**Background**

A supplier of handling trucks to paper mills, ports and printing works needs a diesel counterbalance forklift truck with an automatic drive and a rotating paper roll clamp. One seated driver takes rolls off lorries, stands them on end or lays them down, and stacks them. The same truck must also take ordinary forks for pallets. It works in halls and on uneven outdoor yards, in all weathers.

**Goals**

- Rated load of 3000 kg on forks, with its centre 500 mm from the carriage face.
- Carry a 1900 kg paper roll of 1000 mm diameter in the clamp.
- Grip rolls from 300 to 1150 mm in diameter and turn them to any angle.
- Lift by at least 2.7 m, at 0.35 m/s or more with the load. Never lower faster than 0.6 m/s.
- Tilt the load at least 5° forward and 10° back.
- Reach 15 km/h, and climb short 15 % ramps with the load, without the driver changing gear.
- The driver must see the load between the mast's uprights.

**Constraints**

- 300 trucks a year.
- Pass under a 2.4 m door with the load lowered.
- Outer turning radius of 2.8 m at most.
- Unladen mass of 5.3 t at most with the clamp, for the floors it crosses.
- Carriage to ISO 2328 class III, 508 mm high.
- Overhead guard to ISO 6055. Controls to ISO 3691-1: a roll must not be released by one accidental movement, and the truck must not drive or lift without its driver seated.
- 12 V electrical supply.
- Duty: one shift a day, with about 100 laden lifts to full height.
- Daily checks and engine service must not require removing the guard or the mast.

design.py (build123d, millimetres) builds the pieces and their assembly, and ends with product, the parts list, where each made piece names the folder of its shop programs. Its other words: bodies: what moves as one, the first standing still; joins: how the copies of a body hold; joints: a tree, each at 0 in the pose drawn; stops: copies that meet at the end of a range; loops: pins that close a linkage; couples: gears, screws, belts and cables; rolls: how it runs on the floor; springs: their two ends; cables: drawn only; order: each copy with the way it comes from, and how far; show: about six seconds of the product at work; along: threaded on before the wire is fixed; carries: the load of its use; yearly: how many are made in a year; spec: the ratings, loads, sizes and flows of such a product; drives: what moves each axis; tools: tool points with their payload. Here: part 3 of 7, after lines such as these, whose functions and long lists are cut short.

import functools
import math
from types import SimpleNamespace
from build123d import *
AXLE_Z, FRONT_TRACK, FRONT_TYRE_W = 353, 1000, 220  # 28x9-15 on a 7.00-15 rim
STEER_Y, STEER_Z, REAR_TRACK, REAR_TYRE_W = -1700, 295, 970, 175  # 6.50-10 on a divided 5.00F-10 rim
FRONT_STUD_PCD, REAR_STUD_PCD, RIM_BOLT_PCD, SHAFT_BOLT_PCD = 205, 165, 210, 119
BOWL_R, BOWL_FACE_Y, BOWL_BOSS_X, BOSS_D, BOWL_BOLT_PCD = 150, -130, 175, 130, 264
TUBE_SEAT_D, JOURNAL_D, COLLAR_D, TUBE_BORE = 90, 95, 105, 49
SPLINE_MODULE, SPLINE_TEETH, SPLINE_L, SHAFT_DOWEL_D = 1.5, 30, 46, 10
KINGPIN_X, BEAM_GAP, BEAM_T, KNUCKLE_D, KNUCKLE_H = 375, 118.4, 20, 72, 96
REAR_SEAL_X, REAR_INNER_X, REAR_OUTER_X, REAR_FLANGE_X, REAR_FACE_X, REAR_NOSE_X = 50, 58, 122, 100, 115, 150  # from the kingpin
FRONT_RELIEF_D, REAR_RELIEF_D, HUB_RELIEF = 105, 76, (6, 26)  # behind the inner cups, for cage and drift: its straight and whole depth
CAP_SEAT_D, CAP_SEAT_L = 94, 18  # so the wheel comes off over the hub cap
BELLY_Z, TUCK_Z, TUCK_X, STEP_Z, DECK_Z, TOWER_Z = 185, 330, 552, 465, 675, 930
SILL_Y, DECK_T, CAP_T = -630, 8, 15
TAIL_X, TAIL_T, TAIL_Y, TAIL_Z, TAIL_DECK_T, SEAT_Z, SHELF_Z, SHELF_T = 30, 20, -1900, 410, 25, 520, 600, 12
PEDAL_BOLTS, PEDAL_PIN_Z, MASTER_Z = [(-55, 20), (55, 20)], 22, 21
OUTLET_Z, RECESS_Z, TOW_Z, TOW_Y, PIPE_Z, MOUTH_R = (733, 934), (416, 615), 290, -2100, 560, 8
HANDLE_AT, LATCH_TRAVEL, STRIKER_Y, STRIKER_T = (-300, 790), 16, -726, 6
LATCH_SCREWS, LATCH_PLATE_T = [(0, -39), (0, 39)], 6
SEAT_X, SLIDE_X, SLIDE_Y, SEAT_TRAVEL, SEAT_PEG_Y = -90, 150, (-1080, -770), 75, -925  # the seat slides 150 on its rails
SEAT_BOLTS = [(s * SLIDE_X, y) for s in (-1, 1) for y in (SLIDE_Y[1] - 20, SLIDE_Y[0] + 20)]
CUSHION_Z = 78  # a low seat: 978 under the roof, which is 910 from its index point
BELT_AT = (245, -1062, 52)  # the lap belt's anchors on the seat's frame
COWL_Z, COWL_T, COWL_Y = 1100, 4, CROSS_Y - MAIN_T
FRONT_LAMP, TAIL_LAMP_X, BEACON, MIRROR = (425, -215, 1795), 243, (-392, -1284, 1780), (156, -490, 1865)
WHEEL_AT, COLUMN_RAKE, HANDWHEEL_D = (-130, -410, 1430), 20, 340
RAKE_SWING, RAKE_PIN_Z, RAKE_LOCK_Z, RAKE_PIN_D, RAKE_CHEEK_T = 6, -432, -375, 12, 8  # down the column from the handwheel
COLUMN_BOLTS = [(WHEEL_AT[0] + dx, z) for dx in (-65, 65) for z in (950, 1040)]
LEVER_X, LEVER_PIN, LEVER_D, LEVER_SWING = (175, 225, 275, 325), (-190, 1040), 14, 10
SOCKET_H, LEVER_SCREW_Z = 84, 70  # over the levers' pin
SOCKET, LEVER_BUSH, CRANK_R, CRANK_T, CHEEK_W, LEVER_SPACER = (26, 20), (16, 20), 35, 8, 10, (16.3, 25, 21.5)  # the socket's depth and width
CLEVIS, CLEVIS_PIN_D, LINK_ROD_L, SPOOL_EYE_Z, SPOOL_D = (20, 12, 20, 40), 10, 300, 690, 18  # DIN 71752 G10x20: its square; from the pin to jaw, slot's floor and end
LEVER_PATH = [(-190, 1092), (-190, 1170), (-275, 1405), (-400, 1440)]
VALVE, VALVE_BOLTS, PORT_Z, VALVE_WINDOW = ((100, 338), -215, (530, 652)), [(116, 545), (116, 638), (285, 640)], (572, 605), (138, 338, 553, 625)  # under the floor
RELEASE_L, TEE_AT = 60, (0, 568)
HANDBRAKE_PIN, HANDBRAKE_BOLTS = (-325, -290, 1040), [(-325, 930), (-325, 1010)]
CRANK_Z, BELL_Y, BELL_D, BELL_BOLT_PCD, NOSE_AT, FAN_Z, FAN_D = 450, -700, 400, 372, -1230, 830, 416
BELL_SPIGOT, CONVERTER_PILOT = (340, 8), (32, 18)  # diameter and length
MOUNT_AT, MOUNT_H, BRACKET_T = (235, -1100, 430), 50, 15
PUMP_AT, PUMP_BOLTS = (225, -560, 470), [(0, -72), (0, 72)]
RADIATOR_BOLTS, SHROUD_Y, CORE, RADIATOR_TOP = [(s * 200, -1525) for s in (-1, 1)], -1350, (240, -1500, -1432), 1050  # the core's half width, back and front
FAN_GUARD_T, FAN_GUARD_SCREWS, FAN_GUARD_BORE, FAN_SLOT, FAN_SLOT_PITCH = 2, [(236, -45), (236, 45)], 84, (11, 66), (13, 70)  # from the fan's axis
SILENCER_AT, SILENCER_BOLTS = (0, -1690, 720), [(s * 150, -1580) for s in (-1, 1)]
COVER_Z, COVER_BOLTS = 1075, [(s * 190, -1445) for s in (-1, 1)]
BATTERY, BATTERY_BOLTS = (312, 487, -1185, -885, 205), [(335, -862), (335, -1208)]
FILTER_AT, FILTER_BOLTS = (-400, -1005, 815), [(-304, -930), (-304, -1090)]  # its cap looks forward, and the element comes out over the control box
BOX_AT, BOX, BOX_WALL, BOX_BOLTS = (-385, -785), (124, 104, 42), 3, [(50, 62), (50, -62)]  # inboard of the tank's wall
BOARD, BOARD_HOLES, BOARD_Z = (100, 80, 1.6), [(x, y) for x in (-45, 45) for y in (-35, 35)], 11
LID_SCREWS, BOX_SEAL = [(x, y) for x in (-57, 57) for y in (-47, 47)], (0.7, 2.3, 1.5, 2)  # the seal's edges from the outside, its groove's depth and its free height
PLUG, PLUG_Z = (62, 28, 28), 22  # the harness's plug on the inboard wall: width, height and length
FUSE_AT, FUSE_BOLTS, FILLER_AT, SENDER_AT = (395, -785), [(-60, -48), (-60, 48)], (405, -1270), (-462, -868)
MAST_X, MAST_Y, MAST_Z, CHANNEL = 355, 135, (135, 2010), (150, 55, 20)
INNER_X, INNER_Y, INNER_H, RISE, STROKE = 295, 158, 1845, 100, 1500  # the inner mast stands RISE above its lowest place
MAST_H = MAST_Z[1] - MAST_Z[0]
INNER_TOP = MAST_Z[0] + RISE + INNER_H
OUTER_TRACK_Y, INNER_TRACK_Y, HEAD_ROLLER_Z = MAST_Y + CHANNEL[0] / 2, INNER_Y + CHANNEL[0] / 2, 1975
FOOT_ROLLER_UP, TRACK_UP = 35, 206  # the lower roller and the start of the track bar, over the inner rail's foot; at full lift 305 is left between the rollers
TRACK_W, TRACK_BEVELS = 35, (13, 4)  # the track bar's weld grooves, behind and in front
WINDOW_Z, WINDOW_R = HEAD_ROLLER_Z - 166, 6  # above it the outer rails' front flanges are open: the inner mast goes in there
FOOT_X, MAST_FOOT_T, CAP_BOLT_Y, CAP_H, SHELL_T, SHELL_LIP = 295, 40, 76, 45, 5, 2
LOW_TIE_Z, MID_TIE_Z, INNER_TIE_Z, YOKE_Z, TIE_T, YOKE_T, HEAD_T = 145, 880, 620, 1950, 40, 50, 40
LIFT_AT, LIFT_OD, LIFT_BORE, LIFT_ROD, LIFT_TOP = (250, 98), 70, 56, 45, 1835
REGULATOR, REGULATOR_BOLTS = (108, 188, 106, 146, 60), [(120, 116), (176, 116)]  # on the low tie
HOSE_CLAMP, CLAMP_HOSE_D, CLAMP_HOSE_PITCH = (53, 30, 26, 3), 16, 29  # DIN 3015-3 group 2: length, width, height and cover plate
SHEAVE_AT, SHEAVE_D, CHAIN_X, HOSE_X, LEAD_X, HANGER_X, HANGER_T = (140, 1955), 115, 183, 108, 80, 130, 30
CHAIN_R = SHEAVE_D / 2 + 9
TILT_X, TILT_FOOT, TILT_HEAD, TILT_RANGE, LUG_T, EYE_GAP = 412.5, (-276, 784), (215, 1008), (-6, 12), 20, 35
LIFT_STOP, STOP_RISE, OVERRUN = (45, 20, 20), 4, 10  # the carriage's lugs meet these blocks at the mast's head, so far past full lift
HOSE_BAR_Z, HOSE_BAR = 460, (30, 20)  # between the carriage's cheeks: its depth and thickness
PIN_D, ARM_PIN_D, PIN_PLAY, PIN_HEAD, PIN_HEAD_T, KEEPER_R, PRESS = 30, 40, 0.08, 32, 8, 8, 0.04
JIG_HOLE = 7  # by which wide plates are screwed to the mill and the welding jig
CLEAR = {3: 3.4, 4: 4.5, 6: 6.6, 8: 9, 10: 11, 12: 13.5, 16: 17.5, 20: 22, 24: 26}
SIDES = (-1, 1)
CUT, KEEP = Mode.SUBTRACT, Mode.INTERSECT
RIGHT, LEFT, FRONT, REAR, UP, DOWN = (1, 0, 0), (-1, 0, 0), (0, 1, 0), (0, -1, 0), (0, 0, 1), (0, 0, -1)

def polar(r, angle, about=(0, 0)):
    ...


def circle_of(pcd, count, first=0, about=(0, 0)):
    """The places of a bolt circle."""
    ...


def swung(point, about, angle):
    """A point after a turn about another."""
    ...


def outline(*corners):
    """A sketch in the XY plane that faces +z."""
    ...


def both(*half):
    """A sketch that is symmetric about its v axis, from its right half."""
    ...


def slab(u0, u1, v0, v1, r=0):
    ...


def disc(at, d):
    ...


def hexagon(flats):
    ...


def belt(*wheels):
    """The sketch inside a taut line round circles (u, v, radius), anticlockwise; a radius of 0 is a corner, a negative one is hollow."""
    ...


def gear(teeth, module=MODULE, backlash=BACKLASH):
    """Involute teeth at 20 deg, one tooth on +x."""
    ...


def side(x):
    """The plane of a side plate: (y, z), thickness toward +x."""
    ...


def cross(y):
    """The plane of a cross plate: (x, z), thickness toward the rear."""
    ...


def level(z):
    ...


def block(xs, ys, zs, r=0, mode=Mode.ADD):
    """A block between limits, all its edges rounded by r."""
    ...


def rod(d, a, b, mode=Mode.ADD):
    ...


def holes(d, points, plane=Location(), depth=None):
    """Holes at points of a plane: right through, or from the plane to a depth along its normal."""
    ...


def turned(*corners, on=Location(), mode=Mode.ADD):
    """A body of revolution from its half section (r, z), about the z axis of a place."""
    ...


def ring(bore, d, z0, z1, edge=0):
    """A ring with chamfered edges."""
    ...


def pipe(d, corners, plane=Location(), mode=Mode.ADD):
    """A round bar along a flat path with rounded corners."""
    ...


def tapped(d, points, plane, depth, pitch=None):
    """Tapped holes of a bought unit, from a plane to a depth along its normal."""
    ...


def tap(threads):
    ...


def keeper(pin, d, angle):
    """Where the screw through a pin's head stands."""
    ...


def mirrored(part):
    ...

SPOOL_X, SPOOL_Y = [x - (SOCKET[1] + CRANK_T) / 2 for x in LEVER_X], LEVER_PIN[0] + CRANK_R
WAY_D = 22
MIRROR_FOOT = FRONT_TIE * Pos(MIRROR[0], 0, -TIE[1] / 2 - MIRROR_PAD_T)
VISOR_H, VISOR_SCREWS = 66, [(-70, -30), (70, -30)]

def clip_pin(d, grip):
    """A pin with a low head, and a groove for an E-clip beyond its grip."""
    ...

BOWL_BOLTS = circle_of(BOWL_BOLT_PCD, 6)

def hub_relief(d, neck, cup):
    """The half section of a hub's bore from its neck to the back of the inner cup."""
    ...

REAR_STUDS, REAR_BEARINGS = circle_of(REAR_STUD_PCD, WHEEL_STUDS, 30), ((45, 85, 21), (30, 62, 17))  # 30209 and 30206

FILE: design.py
def make_rear_hub():
    (_, inner, inner_w), (_, outer, _) = REAR_BEARINGS
    back, r, neck, inner, outer = REAR_SEAL_X - 2, 99, 28, inner - PRESS, outer - PRESS
    with BuildPart() as hub:
        turned((inner / 2 + 1, back), (53, back), (54, back + 1), (54, REAR_FLANGE_X), (r, REAR_FLANGE_X), (r, REAR_FACE_X), (50, REAR_FACE_X), (50, REAR_NOSE_X - CAP_SEAT_L),
               (CAP_SEAT_D / 2, REAR_NOSE_X - CAP_SEAT_L), (CAP_SEAT_D / 2, REAR_NOSE_X - 1), (CAP_SEAT_D / 2 - 1, REAR_NOSE_X), (outer / 2 + 1, REAR_NOSE_X), (outer / 2, REAR_NOSE_X - 1), (outer / 2, REAR_OUTER_X),
               (neck, REAR_OUTER_X), *hub_relief(REAR_RELIEF_D, neck, REAR_INNER_X + inner_w), (inner / 2, REAR_INNER_X + inner_w), (inner / 2, back + 1))
        holes(16, REAR_STUDS)
    return hub.part


def make_hub_cap():
    """Bought: pressed sheet, driven on 0.3 tight; drawn with the bushes' interference"""
    z, r = REAR_NOSE_X, (CAP_SEAT_D - PRESS) / 2
    with BuildPart() as cap:
        turned((r, z - CAP_SEAT_L), (r + 2, z - CAP_SEAT_L), (r + 2, z + 6), (34, z + 30, "arc"), (0, z + 40), (0, z + 38), (33, z + 28, "arc"), (r, z + 5))
    return cap.part


def make_rear_rim():
    middle, face = REAR_TRACK / 2 - KINGPIN_X, REAR_FACE_X + 10
    a, b = middle - 65, middle + 65
    with BuildPart() as rim:
        turned((119, a - 9, 6), (151, a - 9, 4), (151, a), (127, a), (127, b), (151, b), (151, b + 11, 5), (124, b + 11, 12), (117, face, 4), (50.5, face), (50.5, REAR_FACE_X), (119, REAR_FACE_X))
        for x, y in circle_of(RIM_BOLT_PCD, 12, 15):  # the bolts that join the rim's halves
            extrude(Pos(x, y, face) * hexagon(16), 12)
        holes(CLEAR[16], REAR_STUDS)
    return rim.part


# ================================================================ engine bay: bought units, drawn in their places
BELL_BOLTS = [polar(BELL_BOLT_PCD / 2, a, (0, CRANK_Z)) for a in (60, 120, 240, 300)]
PUMP_SCREWS = [(PUMP_AT[0] + x, PUMP_AT[2] + z) for x, z in PUMP_BOLTS]
TRANSMISSION_THREADS = tapped(12, PUMP_SCREWS, cross(PUMP_AT[1]), 24)
ENGINE_THREADS = tapped(10, BELL_BOLTS, cross(BELL_Y), 24)
MOUNT_THREADS = tapped(12, [(0, 0)], level(0), 18) + tapped(12, [(0, 0)], level(MOUNT_H), -18)
RADIATOR_THREADS = tapped(8, COVER_BOLTS, level(COVER_Z), -18) + tapped(6, [(s * x, FAN_Z + z) for s in SIDES for x, z in FAN_GUARD_SCREWS], cross(SHROUD_Y), 14)
ENGINE_FOOT_Z = MOUNT_AT[2] + MOUNT_H
CYLINDERS_Y = [-855 - 105 * k for k in range(4)]


def make_transmission():
    """Converter, powershift box and the differential's carrier, which reaches into the axle."""
    x, y, z = PUMP_AT
    with BuildPart() as case:
        turned((0, 100), (*polar(100, 45), "arc"), (100, 0), (100, BOWL_FACE_Y), (146, BOWL_FACE_Y), (146, BOWL_FACE_Y - 18), (108, BOWL_FACE_Y - 18), (108, -240), (0, -240), on=Pos(0, 0, AXLE_Z) * Rot(-90, 0, 0))
        block((-145, 145), (-520, -225), (225, 585), 35)
        block((-85, 85), (-470, -270), (580, 630), 8)  # shift and inching valve
        for k in SIDES:
            rod(36, (k * 40, -275, 608), (k * 40, -235, 608))  # direction solenoids
            for rib in (-300, -370, -440):
                block((k * 140, k * 155), (rib - 6, rib + 6), (270, 540))
        turned((0, -510), (125, -510), (165, -600), (172, BELL_Y + 14), (BELL_D / 2, BELL_Y + 14), (BELL_D / 2, BELL_Y), (0, BELL_Y), on=Pos(0, 0, CRANK_Z) * Rot(-90, 0, 0))
        for d, length in (BELL_SPIGOT, CONVERTER_PILOT):
            rod(d, (0, BELL_Y, CRANK_Z), (0, BELL_Y - length, CRANK_Z))
        block((100, x + 55), (y - 90, y), (z - 92, z + 92), 12)  # the pump's take-off
        holes(CLEAR[12], BOWL_BOLTS, level(AXLE_Z) * cross(BOWL_FACE_Y), 18)
        holes(CLEAR[10], BELL_BOLTS, cross(BELL_Y), -14)
        for s in SIDES:
            rod(76.2, (s * 24.9, 0, AXLE_Z), (s * 85.1, 0, AXLE_Z), CUT)
            rod(TUBE_BORE, (s * 80, 0, AXLE_Z), (s * 110, 0, AXLE_Z), CUT)
        tap(TRANSMISSION_THREADS)
    return case.part


def make_side_gear():
    with BuildPart() as part:
        extrude(level(25) * (disc((0, 0), 76) - gear(SPLINE_TEETH, SPLINE_MODULE, 0.05).scale(1.004)), 60)
    return part.part


def make_engine():
    nose, (mount_x, mount_y, _) = NOSE_AT, MOUNT_AT
    with BuildPart() as engine:
        rod(BELL_D, (0, BELL_Y, CRANK_Z), (0, BELL_Y - 75, CRANK_Z))  # flywheel housing
        extrude(cross(BELL_Y - 70) * both((135, 380), (135, 520, 40), (100, 600, 40), (100, 750)), BELL_Y - 70 - nose)  # block
        block((-115, 115), (nose + 20, -800), (225, 390), 30)  # sump
        block((-105, 105), (nose + 15, -785), (745, 840), 8)  # head
        block((-72, 72), (nose + 30, -800), (815, 915), 26)  # rocker cover
        rod(56, (0, -1160, 905), (0, -1160, 935))  # oil filler
        for k, y in enumerate(CYLINDERS_Y):
            rod(44, (-160, y, 790), (160, y, 790))  # inlet and exhaust branches
            rod(20, (-88, y + 30, 830), (-96, y + 30, 880))  # injector
            pipe(7, [(-96, 876), (-99, 900, 10), (-205, 850, 25), (-205, 700, 20), (-175, 660)], cross(y + 30))
        block((-190, -135), (-1200, -825), (760, 825), 18)  # inlet manifold
        rod(58, (160, -1210, 790), (160, -825, 790))  # exhaust manifold
        block((-200, -95), (-1160, -815), (560, 668), 14)  # injection pump
        rod(84, (-150, -880, 420), (-150, -880, 540))  # oil filter
        rod(100, (165, BELL_Y - 70, 520), (165, -990, 520))  # starter
        rod(50, (160, BELL_Y - 70, 590), (160, -900, 590))
        rod(124, (155, nose + 115, 660), (155, nose - 10, 660))  # alternator
        block((-125, 125), (nose - 15, nose + 5), (370, 740), 8)  # timing cover
        rod(90, (0, nose + 20, FAN_Z - 10), (0, nose - 50, FAN_Z - 10))  # water pump
        rod(44, (0, nose + 5, 820), (0, nose + 5, 900))  # thermostat
        pulleys = ((0, CRANK_Z, 70), (155, 660, 38), (0, FAN_Z, 62))
        for x, z, r in pulleys[:2]:
            rod(2 * r, (x, nose, z), (x, nose - 72, z))
        extrude(cross(nose - 55) * (belt(*[(x, z, r + 7) for x, z, r in pulleys]) - belt(*[(x, z, r - 1 + 1.5 * (z == FAN_Z)) for x, z, r in pulleys])), 13)  # fan belt
        extrude(level(ENGINE_FOOT_Z) * belt((-mount_x, mount_y, 38), (mount_x, mount_y, 38)), BRACKET_T)
        holes(CLEAR[12], [(s * mount_x, mount_y) for s in SIDES], level(ENGINE_FOOT_Z), BRACKET_T)
        rod(25.2, (0, nose - 50, FAN_Z), (0, nose, FAN_Z), CUT)
        for d, length in (BELL_SPIGOT, CONVERTER_PILOT):
            rod(d + 0.1, (0, BELL_Y, CRANK_Z), (0, BELL_Y - length - 1, CRANK_Z), CUT)
        tap(ENGINE_THREADS)
    return engine.part


def make_fan():
    """Stands on z, which runs rearward from the engine's nose."""
    with BuildPart() as fan:
        turned((0, 0.2), (12.5, 0.2), (12.5, 50.5), (62, 50.5), (62, 72), (30, 72), (30, 130), (55, 130), (55, 166), (0, 166))
        for k in range(7):
            extrude(Rot(0, 0, 360 * k / 7) * Pos(0, 0, 148) * Rot(25, 0, 0) * outline((45, -20), (FAN_D / 2 - 3, -45, 20), (FAN_D / 2 - 3, 45, 20), (45, 20)), 1.5, both=True)
    return fan.part


def make_engine_mount():
    with BuildPart() as mount:
        turned((0, 0), (38, 0), (38, 4), (33, MOUNT_H / 2, "arc"), (38, MOUNT_H - 4), (38, MOUNT_H), (0, MOUNT_H))
        tap(MOUNT_THREADS)
    return mount.part


def make_pump():
    x, y, z = PUMP_AT
    with BuildPart() as pump:
        extrude(cross(y + 14) * belt((x, z - 72, 16), (x + 1, z, 52), (x, z + 72, 16), (x - 1, z, 52)), 14)
        block((x - 48, x + 48), (y + 10, y + 165), (z - 56, z + 56), 20)
        holes(CLEAR[12], PUMP_SCREWS, cross(0))
    return pump.part


def make_radiator():
    """Cross-flow, with a tank at each side: 1.1 m3/s of air takes about 40 kW from its core."""
    (half, back, front), foot = CORE, SHELF_Z + SHELF_T
    with BuildPart() as radiator:
        block((-half, half), (back, front), (foot + 10, RADIATOR_TOP - 5))
        for z in range(foot + 30, RADIATOR_TOP - 20, 20):  # the fins
            block((10 - half, half - 10), (back, back + 8), (z, z + 8), mode=CUT)
        for s in SIDES:
            block((s * (half - 4), s * (half + 28)), (back - 5, front + 5), (foot, RADIATOR_TOP), 8)
        rod(40, (half + 8, back + 34, RADIATOR_TOP - 10), (half + 8, back + 34, COVER_Z - 5))  # cap
        extrude(cross(SHROUD_Y) * (slab(-half - 10, half + 10, foot, RADIATOR_TOP, 30) - disc((0, FAN_Z), FAN_D + 10)), SHROUD_Y - front)  # shroud
        for (x, y), (u, v) in zip(RADIATOR_BOLTS, COVER_BOLTS):
            block((x - 30, x + 30), (y - 20, front), (foot, foot + 6))
            block((x - 30, x + 30), (back, front), (foot, foot + 12))
            rod(20, (u, v, RADIATOR_TOP - 10), (u, v, COVER_Z))
        holes(CLEAR[8], RADIATOR_BOLTS, level(foot), 6)
        tap(RADIATOR_THREADS)
    return radiator.part


def make_fan_guard():
    """One half, about the fan's axis: bars of 2 against fingers leave it three quarters open. The halves close round the fan's spacer, 12 clear of it."""
    (width, length), (across, along), r, spacer = FAN_SLOT, FAN_SLOT_PITCH, FAN_D / 2 + 2, FAN_GUARD_BORE / 2
    (ear, _), flat, slots = FAN_GUARD_SCREWS[0], FAN_Z - SHELF_Z - SHELF_T - 1, []
    for x in range(5, round(r) - across, across):
        inner, outer = math.sqrt(max((spacer + 5) ** 2 - x**2, 0)), math.sqrt(r**2 - (x + width) ** 2)
        spans = [(round(max(z, inner)), round(min(z + length, outer))) for z in range((along - length) // 2, round(r), along)]
        slots += [slab(x, x + width, s * low, s * high, 2) for low, high in spans if high - low > width for s in SIDES]
    with BuildPart() as guard:
        extrude([disc((0, 0), FAN_D + 36), slab(0, ear + 12, -57, 57, 12)], FAN_GUARD_T)
        extrude(slab(0.5, FAN_D, -flat, flat), FAN_GUARD_T, mode=KEEP)
        extrude(slots, FAN_GUARD_T, mode=CUT)
        holes(2 * spacer, [(0, 0)])
        holes(CLEAR[6], FAN_GUARD_SCREWS)
    return guard.part


PIPE_Y = (-1790, -2168)


def make_silencer():
    (_, y, z), foot = SILENCER_AT, SHELF_Z + SHELF_T
    with BuildPart() as silencer:
        turned((0, -215), (85, -215, 20), (85, 215, 20), (0, 215), on=Pos(0, y, z) * Rot(0, 90, 0))
        pipe(41, [(y - 45, z - 40), (y - 45, PIPE_Z, 40), (PIPE_Y[0] - 40, PIPE_Z)], side(0))
        for x, v in SILENCER_BOLTS:
            block((x - 20, x + 20), (y + 10, v + 18), (foot, foot + 6))
            block((x - 20, x + 20), (y + 10, y + 50), (foot, z - 50))
        holes(CLEAR[8], SILENCER_BOLTS, level(foot), 6)
    return silencer.part


def make_tail_pipe():
    with BuildPart() as tube:
        ring(41, 45, 0, PIPE_Y[0] - PIPE_Y[1])
    return tube.part

def make_air_filter():
    x, y, z = FILTER_AT
    with BuildPart() as canister:
        turned((0, -165), (88, -165, 14), (88, -115), (82, -115), (82, 140, 10), (32, 140), (32, 165), (0, 165), on=Pos(x, y, z) * Rot(90, 0, 0))
        for u, v in FILTER_BOLTS:
            block((x - 40, u + 16), (v - 16, v + 16), (DECK_Z, DECK_Z + 5))
            block((x - 40, x + 25), (v - 16, v + 16), (DECK_Z, z - 60))
        holes(CLEAR[8], FILTER_BOLTS, level(DECK_Z), 5)
    return canister.part


def make_battery():
    x0, x1, y0, y1, h = BATTERY
    with BuildPart() as battery:
        block((x0, x1), (y0, y1), (DECK_Z, DECK_Z + h - 20), 4)
        block((x0 + 4, x1 - 4), (y0 - 38, y1 + 38), (DECK_Z, DECK_Z + 6))  # tray
        holes(CLEAR[8], BATTERY_BOLTS)
        for y in (y0 + 35, y1 - 35):
            rod(18, (x0 + 30, y, DECK_Z + h - 22), (x0 + 30, y, DECK_Z + h))
    return battery.part


def make_filler_cap():
    with BuildPart() as cap:
        turned((0, -DECK_T), (25, -DECK_T), (25, 0), (30, 0), (30, 30), (38, 30), (38, 55, 6), (0, 55))
    return cap.part


def make_fuse_box():
    with BuildPart() as box:
        block((-48, 48), (-55, 55), (0, 62), 6)
        extrude(slab(-72, 0, -58, 58, 6), 5)
        holes(CLEAR[6], FUSE_BOLTS)
    return box.part


def make_horn():
    """Hangs by its strap; z points forward."""
    with BuildPart() as horn:
        extrude(belt((0, 0, 11), (0, -70, 11)), 3)
        turned((0, 3), (26, 3), (26, 18), (45, 22), (45, 30), (30, 36), (0, 36), on=Pos(0, -70))
        holes(CLEAR[8], [(0, 0)])
    return horn.part


PLUG_SEAT = Pos(0, 0, PLUG_Z) * side(BOX[0] / 2 + 2)  # the floor of the box's sealed socket
BOX_THREADS = tapped(4, [(0, 0)], PLUG_SEAT, -10)


def box_rim(inset):
    """A line round the box's rim, which passes inside the lid's screws."""
    x, y, corner = BOX[0] / 2 - inset, BOX[1] / 2 - inset, sum(LID_SCREWS[-1]) - 4.5 - inset * math.sqrt(2)
    return both((corner - y, -y), (x, x - corner), (x, corner - x), (corner - y, y))


def make_control_box():
    (length, width, height), (outer, inner, groove, _), (plug_w, plug_h, _) = BOX, BOX_SEAL, PLUG
    with BuildPart() as box:
        extrude(slab(-length / 2, length / 2, -width / 2, width / 2, 5), height)
        for x, y in BOX_BOLTS:
            extrude(slab(x - 10, x + 10, min(y + 9, 0, y - 9), max(y + 9, 0, y - 9), 4), 4)
        extrude(level(BOX_WALL) * box_rim(BOX_WALL), height, mode=CUT)
        extrude(level(height) * (box_rim(outer) - box_rim(inner)), -groove, mode=CUT)
        for x, y in BOARD_HOLES:
            rod(7.5, (x, y, 0), (x, y, BOARD_Z))
        extrude(PLUG_SEAT * level(-12) * slab(-plug_w / 2 - 3, plug_w / 2 + 3, -plug_h / 2 - 3, plug_h / 2 + 3, 7), 18)  # socket
        extrude(PLUG_SEAT * slab(-plug_w / 2 - 0.2, plug_w / 2 + 0.2, -plug_h / 2 - 0.2, plug_h / 2 + 0.2, 4), 6, mode=CUT)
        holes(2.4, BOARD_HOLES, level(BOARD_Z), -9)
        holes(2.4, LID_SCREWS, level(height), -12)
        holes(CLEAR[6], BOX_BOLTS)
        tap(BOX_THREADS)
    return box.part


def make_box_plug():
    """Each wire has its own seal in the back; a screw in the middle draws the plug home."""
    width, height, length = PLUG
    with BuildPart() as plug:
        extrude(slab(-width / 2, width / 2, -height / 2, height / 2, 4), length)
        holes(CLEAR[4], [(0, 0)])
    return plug.part


def make_lid_seal():
    """Drawn free: the lid squeezes it by a quarter."""
    outer, inner, _, height = BOX_SEAL
    with BuildPart() as seal:
        extrude(box_rim(outer + 0.15) - box_rim(inner - 0.15), height)
    return seal.part


def grommet(wall):
    r = WAY_D / 2
    with BuildPart() as part:
        turned((8.5, -2), (r - 0.5, -2), (r + 0.6, -0.6), (r + 0.6, 0), (r, 0), (r, wall), (r + 2, wall), (r + 2, wall + 2), (8.5, wall + 2))
    return part.part


def make_control_lid():
    with BuildPart() as lid:
        extrude(slab(-BOX[0] / 2, BOX[0] / 2, -BOX[1] / 2, BOX[1] / 2, 5), 2)
        holes(CLEAR[3], LID_SCREWS)
    return lid.part


def make_interlock_board():
    with BuildPart() as board:
        extrude(slab(-BOARD[0] / 2, BOARD[0] / 2, -BOARD[1] / 2, BOARD[1] / 2), BOARD[2])
        holes(3.2, BOARD_HOLES)
    return board.part


def make_tapping_screw():
    with BuildPart() as screw:
        turned((0, -9.5), (1.45, -9.5), (1.45, 0), (2.8, 0), (2.8, 2.4, 1), (0, 2.4))
    return screw.part


# ================================================================ driver's station and lamps
COLUMN = Pos(*WHEEL_AT) * Rot(COLUMN_RAKE, 0, 0)  # z up the column, 0 at the handwheel's rim
COWL_BACK = COWL_Y - COWL_T
COLUMN_D, SHROUD_Z, SHROUD_T, SHROUD_SCREWS = 48, (-335, -135), 3, [(-45, 0), (45, 0)]
STALK_X, STALK_Z, COLUMN_WAYS = 40, -112, [(0, 33), (-22, 28)]
HUB_Z, WHEEL_KEY = (-86, -55), (5, 11.5)  # the handwheel's seat is a 1:10 taper with a key: its width, and its top from the axis
POD_AT, POD_SCREWS = (WHEEL_AT[0], -182), [(-95, 0), (95, 0)]
RAKE_PIN, RAKE_LOCK = (tuple((COLUMN * level(z)).position)[1:] for z in (RAKE_PIN_Z, RAKE_LOCK_Z))
BRACKET_THREADS, COLUMN_THREADS = tapped(10, COLUMN_BOLTS, cross(COWL_BACK), 18), tapped(6, SHROUD_SCREWS, COLUMN * level(SHROUD_Z[1] - SHROUD_T), -14)
RELEASE_SCREWS = [(SPOOL_X[-1] + s * 15, PORT_Z[1]) for s in SIDES]
VALVE_THREADS = tapped(10, VALVE_BOLTS, cross(COWL_Y), 23) + tapped(6, RELEASE_SCREWS, cross(COWL_Y), 14)
SPOOL_TRAVEL, SPOOL_COLLAR_Z = CRANK_R * math.sin(math.radians(LEVER_SWING)), VALVE[2][0] - 20
CLEVIS_THREADS = tapped(10, [(0, 0)], level(CLEVIS[2]), CLEVIS[3] - CLEVIS[2])
LEVER_GAP = LEVER_SPACER[2] + 0.5
LEVER_CHEEKS_X = (LEVER_X[0] - SOCKET[1] / 2 - CRANK_T - LEVER_GAP - CHEEK_W, LEVER_X[-1] + SOCKET[1] / 2 + LEVER_GAP)
LEVER_SHAFT_GRIP = LEVER_CHEEKS_X[1] + CHEEK_W - LEVER_CHEEKS_X[0] + 0.5
HANDBRAKE_THREADS = tapped(10, HANDBRAKE_BOLTS, cross(COWL_BACK), 20)
POD_THREADS = tapped(6, POD_SCREWS, level(0), 14)
RAIL_THREADS, SEAT_THREADS = tapped(8, SEAT_BOLTS, level(0), 18), [t for s in SIDES for t in tapped(10, [BELT_AT[1:]], side(s * BELT_AT[0]), -s * 24)]
STEM_THREADS = tapped(8, [(0, 0)], level(0), 16)
TAIL_LAMP_THREADS = tapped(6, VISOR_SCREWS, level(0), -14)
SWITCH_SCREW = Pos(9, -41, STALK_Z) * Rot(0, 90, 0)
SWITCH_THREADS = tapped(4, [(0, 0)], SWITCH_SCREW * level(-10), -8)


def make_column_bracket():
    """Bought with the column, which swings between its cheeks; the ends of their slots are its stops."""
    x, inside, plate, play = WHEEL_AT[0], COLUMN_D / 2 + 0.2, COWL_BACK - 20, 0.4
    ends = [swung(RAKE_LOCK, RAKE_PIN, s * (RAKE_SWING - play)) for s in SIDES]
    with BuildPart() as bracket:
        block((x - 82, x + 82), (plate, COWL_BACK), (932, 1055))
        for start in (x - inside - RAKE_CHEEK_T, x + inside):
            extrude(side(start) * slab(RAKE_PIN[0], plate, 1016, 1052), RAKE_CHEEK_T)
            extrude(side(start) * belt((*RAKE_PIN, 16), (*RAKE_LOCK, 22)), RAKE_CHEEK_T)
        extrude(side(x) * belt(*[(*p, RAKE_PIN_D / 2 + play) for p in ends]), 50, both=True, mode=CUT)
        holes(RAKE_PIN_D + 0.1, [RAKE_PIN], side(0))
        tap(BRACKET_THREADS)
    return bracket.part


def make_steering_column():
    """Bought: column tube with the hydrostatic metering unit under it, its pivot, and the lever that clamps it between the bracket's cheeks."""
    outside = COLUMN_D / 2 + RAKE_CHEEK_T + 0.3
    with BuildPart() as column:
        turned((0, -470), (COLUMN_D / 2, -470), (COLUMN_D / 2, -90), (0, -90), on=COLUMN)
        extrude(COLUMN * level(-610) * slab(-42, 42, -42, 42, 14), 145)
        extrude(COLUMN * level(SHROUD_Z[1] - SHROUD_T) * slab(-55, 55, -12, 12, 6), -18)
        for s in SIDES:
            for z, head in ((RAKE_PIN_Z, 6), (RAKE_LOCK_Z, 14)):
                turned((0, 15), (RAKE_PIN_D / 2, 15), (RAKE_PIN_D / 2, outside), (11, outside), (11, outside + head), (0, outside + head), on=COLUMN * level(z) * Rot(0, s * 90, 0))
        extrude(COLUMN * side(-outside - 13) * belt((0, RAKE_LOCK_Z, 9), (-75, RAKE_LOCK_Z - 35, 7)), 8)
        holes(20.2, [(0, 0)], COLUMN * level(-90), -330)
        tap(COLUMN_THREADS)
    return column.part


def make_steering_shaft():
    (low, top), (width, key) = HUB_Z, WHEEL_KEY
    with BuildPart() as shaft:
        turned((0, -419.8), (10, -419.8), (10, low), (8.5, top - 1), (8, top - 1), (8, -36), (0, -36))
        block((0, key), (-width / 2, width / 2), (low + 4, top - 6))
    return shaft.part


def make_handwheel_hub():
    """The keyed steel insert round which the handwheel is moulded."""
    (low, top), (width, key) = HUB_Z, WHEEL_KEY
    with BuildPart() as insert:
        extrude(level(low) * hexagon(34), top - low)
        turned((0, low), (10, low), (8.45, top), (0, top), mode=CUT)
        block((0, key + 0.3), (-width / 2, width / 2), (low, top), mode=CUT)
    return insert.part


def make_horn_button():
    with BuildPart() as button:
        turned((17, -38), (20 + PRESS / 2, -38), (20 + PRESS / 2, -30), (36, -30), (34, -22, 4), (0, -20), (0, -30), (17, -30))
    return button.part


def make_handwheel():
    r = HANDWHEEL_D / 2 - 14
    with BuildPart() as wheel:
        turned((r - 3, -13), (r + 3, -13), (r + 14, 0, "arc"), (r + 3, 13), (r - 3, 13), (r - 14, 0, "arc"))
        turned((9, -86), (30, -86), (42, -50), (42, -30), (20, -30), (20, -55), (9, -55))
        extrude(level(HUB_Z[0]) * hexagon(34), HUB_Z[1] - HUB_Z[0], mode=CUT)
        for angle in (20, 160, 270):
            rod(18, (*polar(30, angle), -50), (*polar(r, angle), -1.5))
        turned((0, 3), (8, 3), (8, 24), (21, 32, 6), (21, 56, 12), (0, 56), on=Pos(*polar(r, -40)))  # spinner knob
    return wheel.part


def shroud_form(t):
    """The shroud's body, so far inside its outer face."""
    low, high = SHROUD_Z
    with BuildPart() as form:
        loft([level(z) * slab(t - w, w - t, t - back, front - t, 30 - t) for z, w, back, front in ((low - t, 85, 78, 56), (high - 70, 75, 67, 50), (high - t, 64, 55, 47))])
        fillet(form.faces().sort_by(Axis.Z)[-1].edges(), SHROUD_T + 2 - t)
    return form.part


def make_column_shroud():
    high = SHROUD_Z[1]
    with BuildPart() as shroud:
        add(shroud_form(0))
        add(shroud_form(SHROUD_T), mode=CUT)
        holes(COLUMN_D + 0.6, [(0, 0)])
        holes(CLEAR[6], SHROUD_SCREWS, level(high), -SHROUD_T)
        holes(14, COLUMN_WAYS, level(high), -SHROUD_T)
    return shroud.part


def make_column_switch():
    with BuildPart() as switch:
        extrude(level(STALK_Z - 16) * slab(-STALK_X - 12, STALK_X + 12, -34, 34, 14), 34)
        block((-9, 9), (-48, -30), (STALK_Z - 8, STALK_Z + 8))
        block((-1, 1), (-50, 0), (STALK_Z - 20, STALK_Z + 20), mode=CUT)  # the slit of its clamp
        holes(COLUMN_D, [(0, 0)])
        holes(CLEAR[4], [(0, 0)], SWITCH_SCREW, -9)
        tap(SWITCH_THREADS)
        for s in SIDES:
            block((s * (STALK_X - 10), s * 60), (-24, 24), (STALK_Z - 8.2, STALK_Z + 8.2), mode=CUT)
    return switch.part


def make_stalk():
    with BuildPart() as stalk:
        rod(18, (0, 0, -8), (0, 0, 8))
        pipe(11, [(0, 0), (75, 0, 40), (125, 26)], cross(0))
        rod(20, (115, 0, 21), (170, 0, 49))
    return stalk.part


def make_instrument_pod():
    top = Pos(0, -11, 116) * Rot(28, 0, 0)
    with BuildPart() as pod:
        extrude(side(-125) * outline((-48, 0), (50, 0), (26, 135.5, 6), (-48, 96, 6)), 250)
        holes(52, [(-70, 0), (0, 0), (70, 0)], top * level(-5), 20)  # fuel, hours, temperature
        tap(POD_THREADS)
    return pod.part


def make_control_valve():
    """Under the floor, behind the cross member; its four spools stand upright."""
    (left, right), back, (low, top) = VALVE
    with BuildPart() as valve:
        block((left, right), (COWL_Y - 26, COWL_Y), (low, top))
        block((left, SPOOL_X[0] - 25), (back, COWL_Y), (low, top), 5)  # inlet with relief valve
        rod(38, (left, -165, top - 30), (left - 45, -165, top - 30))  # lock solenoid
        for x in SPOOL_X:
            block((x - 24, x + 24), (back, COWL_Y - 5), (low, top), 6)
            rod(34, (x, SPOOL_Y, low - 38), (x, SPOOL_Y, low + 5))  # centring spring
            rod(SPOOL_D + 0.1, (x, SPOOL_Y, SPOOL_COLLAR_Z), (x, SPOOL_Y, top), CUT)
            rod(26.2, (x, SPOOL_Y, SPOOL_COLLAR_Z - SPOOL_TRAVEL), (x, SPOOL_Y, SPOOL_COLLAR_Z + 5 + SPOOL_TRAVEL), CUT)
        tap(VALVE_THREADS)
    return valve.part


def make_spool():
    """About its eye."""
    low, stem = SPOOL_COLLAR_Z - SPOOL_EYE_Z, -CLEVIS[1] - 4
    with BuildPart() as spool:
        turned((0, low), (13, low), (13, low + 5), (SPOOL_D / 2, low + 5), (SPOOL_D / 2, stem), (0, stem))
        extrude(side(0) * belt((0, 0, 10), (-7, stem, 0), (7, stem, 0)), CLEVIS[0] / 4, both=True)
        holes(CLEVIS_PIN_D, [(0, 0)], side(0))
    return spool.part


def make_release_valve():
    """Bought: on the fourth spool's opening port. Oil comes back through it freely, but goes out to open the clamp only while its coil is on."""
    x, z = SPOOL_X[-1], PORT_Z[1]
    with BuildPart() as valve:
        block((x - 22, x + 22), (COWL_Y, COWL_Y + RELEASE_L), (z - 15, z + 15), 2)
        rod(36, (x, COWL_Y + 39, z + 10), (x, COWL_Y + 39, z + 70))
        holes(CLEAR[6], RELEASE_SCREWS, cross(0))
    return valve.part


def make_brake_tee():
    """About its bolt; the master cylinder's hose ends here, and the pipes to the wheels begin."""
    with BuildPart() as tee:
        extrude(belt((0, 0, 9), (0, -22, 9)), 6)
        block((-16, 16), (-34, -14), (0, 16), 2)
        holes(CLEAR[8], [(0, 0)])
    return tee.part


def make_lever_cheek():
    """Two are welded behind the cowl, and carry the levers' shaft."""
    y, z = LEVER_PIN
    with BuildPart() as cheek:
        extrude(belt((y, z, 20), (COWL_BACK, z - 65, 0), (COWL_BACK, z + 30, 0)), CHEEK_W)
        holes(LEVER_BUSH[0], [LEVER_PIN])
    return cheek.part


def make_lever_shaft():
    return clip_pin(LEVER_BUSH[0], LEVER_SHAFT_GRIP)


def make_lever_crank():
    """Welded beside a socket; a link rod leads from its eye down to a spool."""
    with BuildPart() as crank:
        extrude(belt((0, 0, 17), (CRANK_R, 0, 11)), CRANK_T)
        holes(LEVER_BUSH[0] + 1, [(0, 0)])
        holes(CLEVIS_PIN_D, [(CRANK_R, 0)])
    return crank.part


def make_clevis():
    """About its pin, which lies along x."""
    square, jaw, slot, end = CLEVIS
    with BuildPart() as clevis:
        extrude(side(0) * slab(-square / 2, square / 2, -jaw, slot + 8, 4), square / 2, both=True)
        rod(square - 2, (0, 0, slot), (0, 0, end))
        block((-square / 4 - 0.15, square / 4 + 0.15), (-square, square), (-jaw, slot), mode=CUT)
        holes(CLEVIS_PIN_D, [(0, 0)], side(0))
        tap(CLEVIS_THREADS)
    return clevis.part


def make_link_rod():
    with BuildPart() as link:
        rod(10, (0, 0, -LINK_ROD_L), (0, 0, 0))
    return link.part


def make_lever_socket():
    """A lever drops into its bore, and a cross screw holds it."""
    (depth, width), hub = SOCKET, 18
    neck = math.sqrt(hub**2 - (depth / 2) ** 2)
    with BuildPart() as socket:
        extrude(outline((-depth / 2, neck), (0, -hub, "arc"), (depth / 2, neck), (depth / 2, SOCKET_H), (-depth / 2, SOCKET_H)), width)
        holes(LEVER_BUSH[1], [(0, 0)])
        holes(LEVER_D + 0.1, [(0, width / 2)], cross(SOCKET_H), LEVER_PIN[1] + SOCKET_H - LEVER_PATH[0][1])
        holes(CLEAR[6], [(LEVER_SCREW_Z, width / 2)], side(0))
    return socket.part


def make_lever():
    with BuildPart() as lever:
        pipe(LEVER_D, [LEVER_PATH[0], *[(*p, 40) for p in LEVER_PATH[1:3]], LEVER_PATH[3]])
        holes(6, [(LEVER_PIN[1] + LEVER_SCREW_Z, 0)], side(LEVER_PIN[0] - LEVER_D), 2 * LEVER_D)
    return lever.part


def make_lever_knob():
    with BuildPart() as knob:
        turned((LEVER_D / 2 - 0.25, -25), (10, -25), (18, 35, 14), (0, 35), (0, 0), (LEVER_D / 2 - 0.25, 0))
    return knob.part


def make_switch_knob():
    """On the clamp lever. The clamp opens only while the button on its end is held; the one on its side changes over to the short arm."""
    with BuildPart() as knob:
        add(make_lever_knob())
        turned((0, 30), (6, 30), (6, 39, 2), (0, 39))
        turned((0, 10), (5, 10), (5, 19, 2), (0, 19), on=level(14) * cross(0))
    return knob.part


def make_handbrake_base():
    x, y, z = HANDBRAKE_PIN
    with BuildPart() as base:
        block((x - 18, x + 18), (COWL_BACK - 22, COWL_BACK), (912, 1028))
        extrude(side(x) * belt((y, z, 24), (-200, 950, 0), (COWL_BACK, 950, 0), (COWL_BACK, 1025, 0), (-235, 1050, -25)), 16, both=True)
        block((x - 8.2, x + 8.2), (y - 60, y + 32), (z - 22, z + 40), mode=CUT)
        holes(12.2, [(y, z)], side(0))
        tap(HANDBRAKE_THREADS)
    return base.part


def make_handbrake_lever():
    with BuildPart() as lever:
        extrude(side(0) * belt((0, 0, 18), (0, 110, 11)), 8, both=True)
        turned((0, 95), (13, 95), (16, 195, 10), (7, 195), (7, 208), (0, 208))
        rod(12, (-16, 0, 0), (16, 0, 0))
    return lever.part


def pedal_foot():
    with BuildPart() as base:
        extrude(slab(-68, 68, -28, 68, 12), 6)
        for s in SIDES:
            block((s * 25.2, s * 34), (-14, 14), (0, PEDAL_PIN_Z + 12))
        holes(10.2, [(0, PEDAL_PIN_Z)], side(0))
        holes(CLEAR[8], PEDAL_BOLTS)
    return base.part


def make_pedal_base():
    with BuildPart() as base:
        add(pedal_foot())
        block((-12, 12), (35, 150), (0, 14), 3)  # the rocker that works the piston
        rod(32, (0, 72, MASTER_Z), (0, 185, MASTER_Z))  # master cylinder
        rod(12, (0, 85, 14), (-70, 85, 14))
        turned((0, 6), (22, 6), (22, 70), (25, 70), (25, 82, 3), (0, 82), on=Pos(-70, 85))  # reservoir
    return base.part


def make_accelerator_base():
    with BuildPart() as base:
        add(pedal_foot())
        block((-20, 20), (35, 66), (0, 20), 4)  # the cable's quadrant and abutment
    return base.part


def make_treadle():
    with BuildPart() as treadle:
        rod(10, (-34, 0, 0), (34, 0, 0))
        rod(24, (-25, 0, 0), (25, 0, 0))
        extrude(Rot(40, 0, 0) * both((24, 0), (24, 28), (42, 45, 8), (42, 175, 14)), 6, both=True)
        for y in range(60, 165, 20):
            extrude(Rot(40, 0, 0) * level(6) * slab(-32, 32, y, y + 8), 3)
    return treadle.part


def seat_slides(play=0):
    return [cross(0) * Pos(s * SLIDE_X, 0) * both((11 + play, -play), (11 + play, 12 - play), (16 + play, 12 - play), (16 + play, 20 + play)) for s in SIDES]


def make_seat_rails():
    """Bought with the seat, whose latch holds it anywhere on them; a peg of the seat runs in a groove of each, to its ends."""
    reach = SEAT_TRAVEL + 5
    with BuildPart() as rails:
        extrude([Pos(0, SLIDE_Y[1]) * section for section in seat_slides()], SLIDE_Y[1] - SLIDE_Y[0], dir=REAR)
        block((-SLIDE_X, SLIDE_X), (SEAT_PEG_Y - 20, SEAT_PEG_Y + 20), (0, 4))
        for s in SIDES:
            block((s * SLIDE_X - 6, s * SLIDE_X + 6), (SEAT_PEG_Y - reach, SEAT_PEG_Y + reach), (12, 20), mode=CUT)
        tap(RAIL_THREADS)
    return rails.part


def make_seat():
    back = Pos(0, -1030, 85) * Rot(13, 0, 0)
    with BuildPart() as seat:
        for s in SIDES:
            block((s * SLIDE_X - 20, s * SLIDE_X + 20), (-1085, -745), (6, 28))  # runner
        block((-225, 225), (-1095, -640), (18, CUSHION_Z), 28)
        rest = Solid.extrude(cross(0) * both((232, -30, 40), (232, 250, 200), (195, 385, 70)), (0, -95, 0))
        add(back * rest.fillet(28, rest.edges().filter_by(Axis.Y, reverse=True)))
        for s in SIDES:  # bolsters
            block((s * 165, s * 240), (-1040, -660), (36, CUSHION_Z + 32), 34)
            add(back * Pos(s * 195 - 35, -40, 50) * (b := Solid.make_box(70, 80, 230)).fillet(32, b.edges()))
            block((s * 150, s * BELT_AT[0]), (BELT_AT[1] - 22, BELT_AT[1] + 22), (28, BELT_AT[2] + 22))  # belt anchor
        extrude(seat_slides(0.1), 1300, dir=REAR, mode=CUT)
        for s in SIDES:
            block((s * SLIDE_X - 5, s * SLIDE_X + 5), (SEAT_PEG_Y - 5, SEAT_PEG_Y + 5), (14, 22))
        tap(SEAT_THREADS)
    return seat.part


def make_belt_retractor():
    """About its anchor bolt: x forward, y down, z outward. The webbing is wound in, with its tongue standing out."""
    with BuildPart() as retractor:
        extrude(belt((0, 0, 16), (30, -50, 30)), 4)
        rod(70, (30, -55, 0.5), (30, -55, 58))
        block((50, 54), (-125, -75), (6, 53))
        holes(CLEAR[10], [(0, 0)], depth=4)
    return retractor.part


def make_belt_buckle():
    with BuildPart() as buckle:
        extrude(belt((0, 0, 16), (70, 90, 12)), 4)
        extrude(level(0.5) * belt((70, 90, 20), (100, 130, 22)), 26)
        holes(CLEAR[10], [(0, 0)])
    return buckle.part


def make_hood_handle():
    with BuildPart() as handle:
        extrude(slab(-27, 27, -46, 46, 7), 4)
        holes(CLEAR[6], LATCH_SCREWS)
        extrude(slab(-22, 22, -30, 30, 5), -40)
        extrude(level(4) * slab(-17, 17, -24, 8, 4), -16, mode=CUT)
        block((-8.2, 8.2), (-8.2, 8.2), (-34, LATCH_TRAVEL - 30), mode=CUT)
        block((-6.2, 6.2), (-6.2, 6.2), (-40, -34), mode=CUT)
    return handle.part


def make_latch_bolt():
    """The handle's sprung bolt; the bevel under its tip lets the hood slam shut."""
    with BuildPart() as bolt:
        block((-8, 8), (-8, 8), (-34, -30))
        extrude(side(0) * outline((-6, -34), (-6, -54), (-4, -54), (6, -42), (6, -34)), 6, both=True)
    return bolt.part


def make_headlamp():
    """Hangs from its stem, which ends at z = 0; drawn with z pointing down."""
    with BuildPart() as lamp:
        rod(20, (0, 0, 0), (0, 0, 34))
        block((-52, 52), (-32, 34), (28, 125), 16)
        block((-60, 60), (18, 40), (20, 130), mode=CUT)
        tap(STEM_THREADS)
    return lamp.part


def make_headlamp_lens():
    with BuildPart() as lens:
        extrude(cross(34) * slab(-50, 50, 30, 123, 15), 16)
        fillet(lens.faces().sort_by(Axis.Y)[-1].edges(), 6)
    return lens.part


def make_indicator():
    with BuildPart() as lamp:
        rod(18, (0, 0, 0), (0, 0, 26))
        turned((0, -32), (38, -32, 16), (38, 32, 16), (0, 32), on=Pos(0, 0, 58) * Rot(90, 0, 0))
        tap(STEM_THREADS)
    return lamp.part


def make_tail_lamp():
    with BuildPart() as lamp:
        block((-102, 102), (-42, -6), (-56, 0), 3)
        tap(TAIL_LAMP_THREADS)
    return lamp.part


def tail_lens(width):
    with BuildPart() as lens:
        extrude(cross(-42) * slab(-width / 2, width / 2, -53, -4, 3), 12)
    return lens.part


def make_beacon_base():
    with BuildPart() as base:
        turned((0, 0), (38, 0), (36, 42), (0, 42))
        tap(STEM_THREADS)
    return base.part


def make_beacon_lens():
    with BuildPart() as lens:
        turned((0, 42), (35, 42), (33, 115, 14), (0, 115))
    return lens.part


def make_mirror():
    with BuildPart() as housing:
        extrude(Pos(*MIRROR) * cross(14) * outline((-105, 45, 12), (-105, 20), (0, -75, "arc"), (105, 20), (105, 45, 12)), 28)
        extrude(MIRROR_FOOT * slab(-14, 48, -14, 14, 6), -6)
        rod(12, (MIRROR_FOOT * Pos(34, 0, -5)).position - Vector(0, 2, 5), Vector(MIRROR) + Vector(0, 6, 30))
        rod(20, (MIRROR_FOOT * Pos(34, 0, -3)).position, (MIRROR_FOOT * Pos(34, 0, -20)).position)
        holes(CLEAR[6], [(0, 0)], MIRROR_FOOT, -6)
    return housing.part


def make_mirror_glass():
    with BuildPart() as glass:
        extrude(cross(-14) * outline((-97, 38, 8), (-97, 20), (0, -67, "arc"), (97, 20), (97, 38, 8)), 3)
    return glass.part


# ================================================================ mast and carriage
DEPTH, FLANGE_W, RAIL_T = CHANNEL
MAST_FRONT = MAST_Y + DEPTH
SHELL_D = JOURNAL_D + 2 * SHELL_T + 0.2
CAP_BOLTS = [(FOOT_X + MAST_FOOT_T / 2, s * CAP_BOLT_Y) for s in SIDES]
LIFT_FOOT = LOW_TIE_Z + TIE_T
LIFT_BARREL_THREADS = tapped(16, [(0, 0)], level(0), 22)
LIFT_ROD_THREADS = tapped(16, [(0, 0)], level(INNER_TOP - HEAD_T - LIFT_FOOT), -34)
HEAD_ROLLER = (INNER_TRACK_Y, HEAD_ROLLER_Z)
HOSE_LANES, HOSE_SEAT_Y = [s * HOSE_X + j * 11 for s in SIDES for j in SIDES], SHEAVE_AT[0] - CHAIN_R + HOSE_CLAMP[2] / 2
HOSE_CLAMPS = [(s * HOSE_X, TIE_T / 2) for s in SIDES]
HOSE_BAR_Y, HOSE_BAR_CLAMPS = HOSE_SEAT_Y + 2 * CHAIN_R, [(s * HOSE_X, HOSE_BAR[1] / 2) for s in SIDES]
STOP_Z = INNER_TOP + STOP_RISE - LIFT_STOP[2]
LUG_Z = STOP_Z - (STROKE - RISE) - OVERRUN  # the top of the carriage's lugs


def channel():
    """The rail's section: the back of the web on v, the flanges toward -u."""
    y = DEPTH / 2
    return outline((0, -y), (0, y), (-FLANGE_W, y), (-FLANGE_W, y - RAIL_T), (-RAIL_T, y - RAIL_T), (-RAIL_T, RAIL_T - y), (-FLANGE_W, RAIL_T - y), (-FLANGE_W, -y))


def make_right_outer_rail():
    with BuildPart() as rail:
        extrude(channel(), MAST_H)
        extrude(cross(DEPTH / 2) * slab(-2 * FLANGE_W, -RAIL_T, WINDOW_Z - MAST_Z[0], MAST_H + 20, WINDOW_R), RAIL_T, mode=CUT)
    return rail.part


def make_left_outer_rail():
    return mirrored(make_right_outer_rail())


def make_inner_rail():
    with BuildPart() as rail:
        extrude(channel(), INNER_H)
    return rail.part


def track_section():
    (rear, front), x, y = TRACK_BEVELS, TRACK_W / 2, RAIL_T / 2
    return [(rear - x, -y), (x, -y), (x, y), (front - x, y), (-x, y - front), (-x, rear - y)]


def make_track_bar():
    """Makes the inner channel a J section, on which the head roller runs; both grooves are welded full, right through."""
    with BuildPart() as bar:
        extrude(outline(*track_section()), INNER_H - TRACK_UP)
    return bar.part


def make_lift_stop():
    """Two stand at the head of the inner rails and two on the carriage, which so cannot leave the mast."""
    width, depth, height = LIFT_STOP
    with BuildPart() as stop:
        extrude(slab(-width / 2, width / 2, 0, depth), height)
    return stop.part


def make_low_tie():
    x, y = LIFT_AT
    with BuildPart() as plate:
        extrude(both((190, 104, 20), (x - 35, y - 40, 20), (x + 38, y - 40, 15), (x + 42, 100, 8), (MAST_X, 100), (MAST_X, MAST_Y), (INNER_X - 3, MAST_Y), (INNER_X - 3, 150)), TIE_T)
        holes(CLEAR[16], [(s * x, y) for s in SIDES])
        holes(8, REGULATOR_BOLTS, level(TIE_T), -26)
    return plate.part


def make_flow_regulator():
    """Bought: oil goes up through it freely, and comes back at 70 l/min at most, so that any load sinks at 0.47 m/s."""
    *plan, height = REGULATOR
    with BuildPart() as regulator:
        extrude(slab(*plan, 4), height)
        holes(CLEAR[8], REGULATOR_BOLTS)
    return regulator.part


def make_mid_tie():
    """Open to the rear between the chains: made-up hoses are laid in, and clamped against its edge."""
    (x, y), bay = LIFT_AT, CHAIN_X - 37
    with BuildPart() as plate:
        extrude(both((bay, HOSE_SEAT_Y, 6), (bay, 35, 10), (310, 35, 50), (MAST_X, 105, 20), (MAST_X, MAST_Y), (INNER_X + 3, MAST_Y), (INNER_X + 3, 150)), TIE_T)
        holes(LIFT_OD + 1, [(s * x, y) for s in SIDES])
        holes(CLEAR[20], [(s * CHAIN_X, SHEAVE_AT[0] - CHAIN_R) for s in SIDES])
        holes(8, HOSE_CLAMPS, cross(HOSE_SEAT_Y), -22)
    return plate.part


def make_hose_clamp():
    """Bought: two halves and their cover plate, drawn as one"""
    length, width, height, cover = HOSE_CLAMP
    with BuildPart() as clamp:
        extrude(slab(-length / 2, length / 2, -width / 2, width / 2, 2), height + cover)
        holes(CLAMP_HOSE_D, [(s * CLAMP_HOSE_PITCH / 2, height / 2) for s in SIDES], cross(0))
        holes(CLEAR[8], [(0, 0)])
    return clamp.part


def make_head_yoke():
    with BuildPart() as plate:
        extrude(both((340, 21, 70), (MAST_X + 32, 110, 80), (MAST_X + 32, MAST_FRONT, 15), (MAST_X, MAST_FRONT), (MAST_X, MAST_Y), (INNER_X + 5, MAST_Y), (INNER_X + 5, 48, 12)), YOKE_T)
        holes(8, [(s * MAST_X, MAST_Y) for s in SIDES])  # relief for the rails' corners
    return plate.part


def make_mast_foot():
    with BuildPart() as foot:
        extrude(outline((-98, 0), (MAST_Y, 0), (MAST_Y, 300), (MAST_Y - 25, 300), (30, 105, 80), (-98, 85, 45)), MAST_FOOT_T)
        holes(SHELL_D, [(0, 0)])
        holes(JIG_HOLE, [(-55, 68), (105, 70), (105, 180)])
        holes(16, [(y, MAST_FOOT_T / 2) for _, y in CAP_BOLTS], cross(0), -40)
    return foot.part


def make_mast_cap():
    with BuildPart() as cap:
        extrude(both((98, 0), (98, -CAP_H), (61, -CAP_H), (38, -80, 30)), MAST_FOOT_T)
        holes(SHELL_D, [(0, 0)])
        holes(JIG_HOLE, [(s * 42, -52) for s in SIDES] + [(0, -67)])
        holes(CLEAR[16], [(y, MAST_FOOT_T / 2) for _, y in CAP_BOLTS], cross(0))
    return cap.part


def make_mast_shell():
    r, low, top = SHELL_D / 2, -SHELL_LIP, MAST_FOOT_T + SHELL_LIP
    with BuildPart() as shell:
        turned((r - SHELL_T, low), (r + 5, low), (r + 5, 0), (r, 0), (r, MAST_FOOT_T), (r + 5, MAST_FOOT_T), (r + 5, top), (r - SHELL_T, top))
        split(bisect_by=Plane.ZX)
    return shell.part


TILT_BRIDGE_Y = TILT_HEAD[0] + 50


def tilt_cheek(t):
    y, z = TILT_HEAD
    with BuildPart() as cheek:
        extrude(belt((y - 12, z, 48), (TILT_BRIDGE_Y, z - 70, 0), (TILT_BRIDGE_Y, z + 70, 0)), t)
        holes(PIN_D, [TILT_HEAD])
        if t == LUG_T:
            holes(8, [keeper(TILT_HEAD, PIN_D, 180)])
    return cheek.part


def make_tilt_block():
    return tilt_cheek(TILT_X - EYE_GAP / 2 - MAST_X)


def make_tilt_cheek():
    return tilt_cheek(LUG_T)


def make_tilt_bridge():
    with BuildPart() as plate:
        extrude(slab(0, TILT_X + EYE_GAP / 2 + LUG_T - MAST_X, -70, 70), 15)
    return plate.part


def make_inner_head():
    with BuildPart() as plate:
        extrude(both((INNER_X, 52, 25), (INNER_X, INNER_Y)), HEAD_T)
        holes(CLEAR[16], [(s * LIFT_AT[0], LIFT_AT[1]) for s in SIDES])
    return plate.part


def make_inner_tie():
    with BuildPart() as plate:
        extrude(slab(FLANGE_W - INNER_X, INNER_X - FLANGE_W, 0, 100), RAIL_T)
    return plate.part


HANGER_BORE = ARM_PIN_D - PRESS


def make_sheave_hanger():
    top = INNER_TOP - HEAD_T
    with BuildPart() as plate:
        extrude(belt((*SHEAVE_AT, 38), (INNER_Y, top, 0), (80, top, 0)), HANGER_T)
        holes(HANGER_BORE, [SHEAVE_AT])
    return plate.part


SHEAVE_BEARING = (ARM_PIN_D, 80, 30.2)  # 3208
PULLEY_X = (LEAD_X - 5, HANGER_X - 0.5)


def make_sheave_pin():
    """Stands on z, the distance from the mast's middle."""
    r, head, clip = (ARM_PIN_D + 0.02) / 2, PULLEY_X[0] - 0.5, CHAIN_X + SHEAVE_BEARING[2] / 2
    with BuildPart() as pin:
        turned((0, head - 6), (25, head - 6), (25, head), (r, head), (r, clip), (18.75, clip), (18.75, clip + 2), (r, clip + 2), (r, clip + 5), (r - 1, clip + 6), (0, clip + 6))
    return pin.part

def circlip(groove, t):
    """Bought: DIN 471, with its gap and the eyes for the pliers."""
    k, top = groove / 37.5, groove / 2 + 2.75
    with BuildPart() as clip:
        extrude([disc((0, -0.8 * k), 45 * k), *[disc((s * 4.5 * k, top - 2 + 2 * k), 7 * math.sqrt(k)) for s in SIDES]], t)
        holes(groove, [(0, 0)])
        holes(2, [(s * 4.5 * k, top - 1.5 + 2 * k) for s in SIDES])
        extrude(slab(-1.5 * k, 1.5 * k, 0, 30), 2, mode=CUT)
    return clip.part
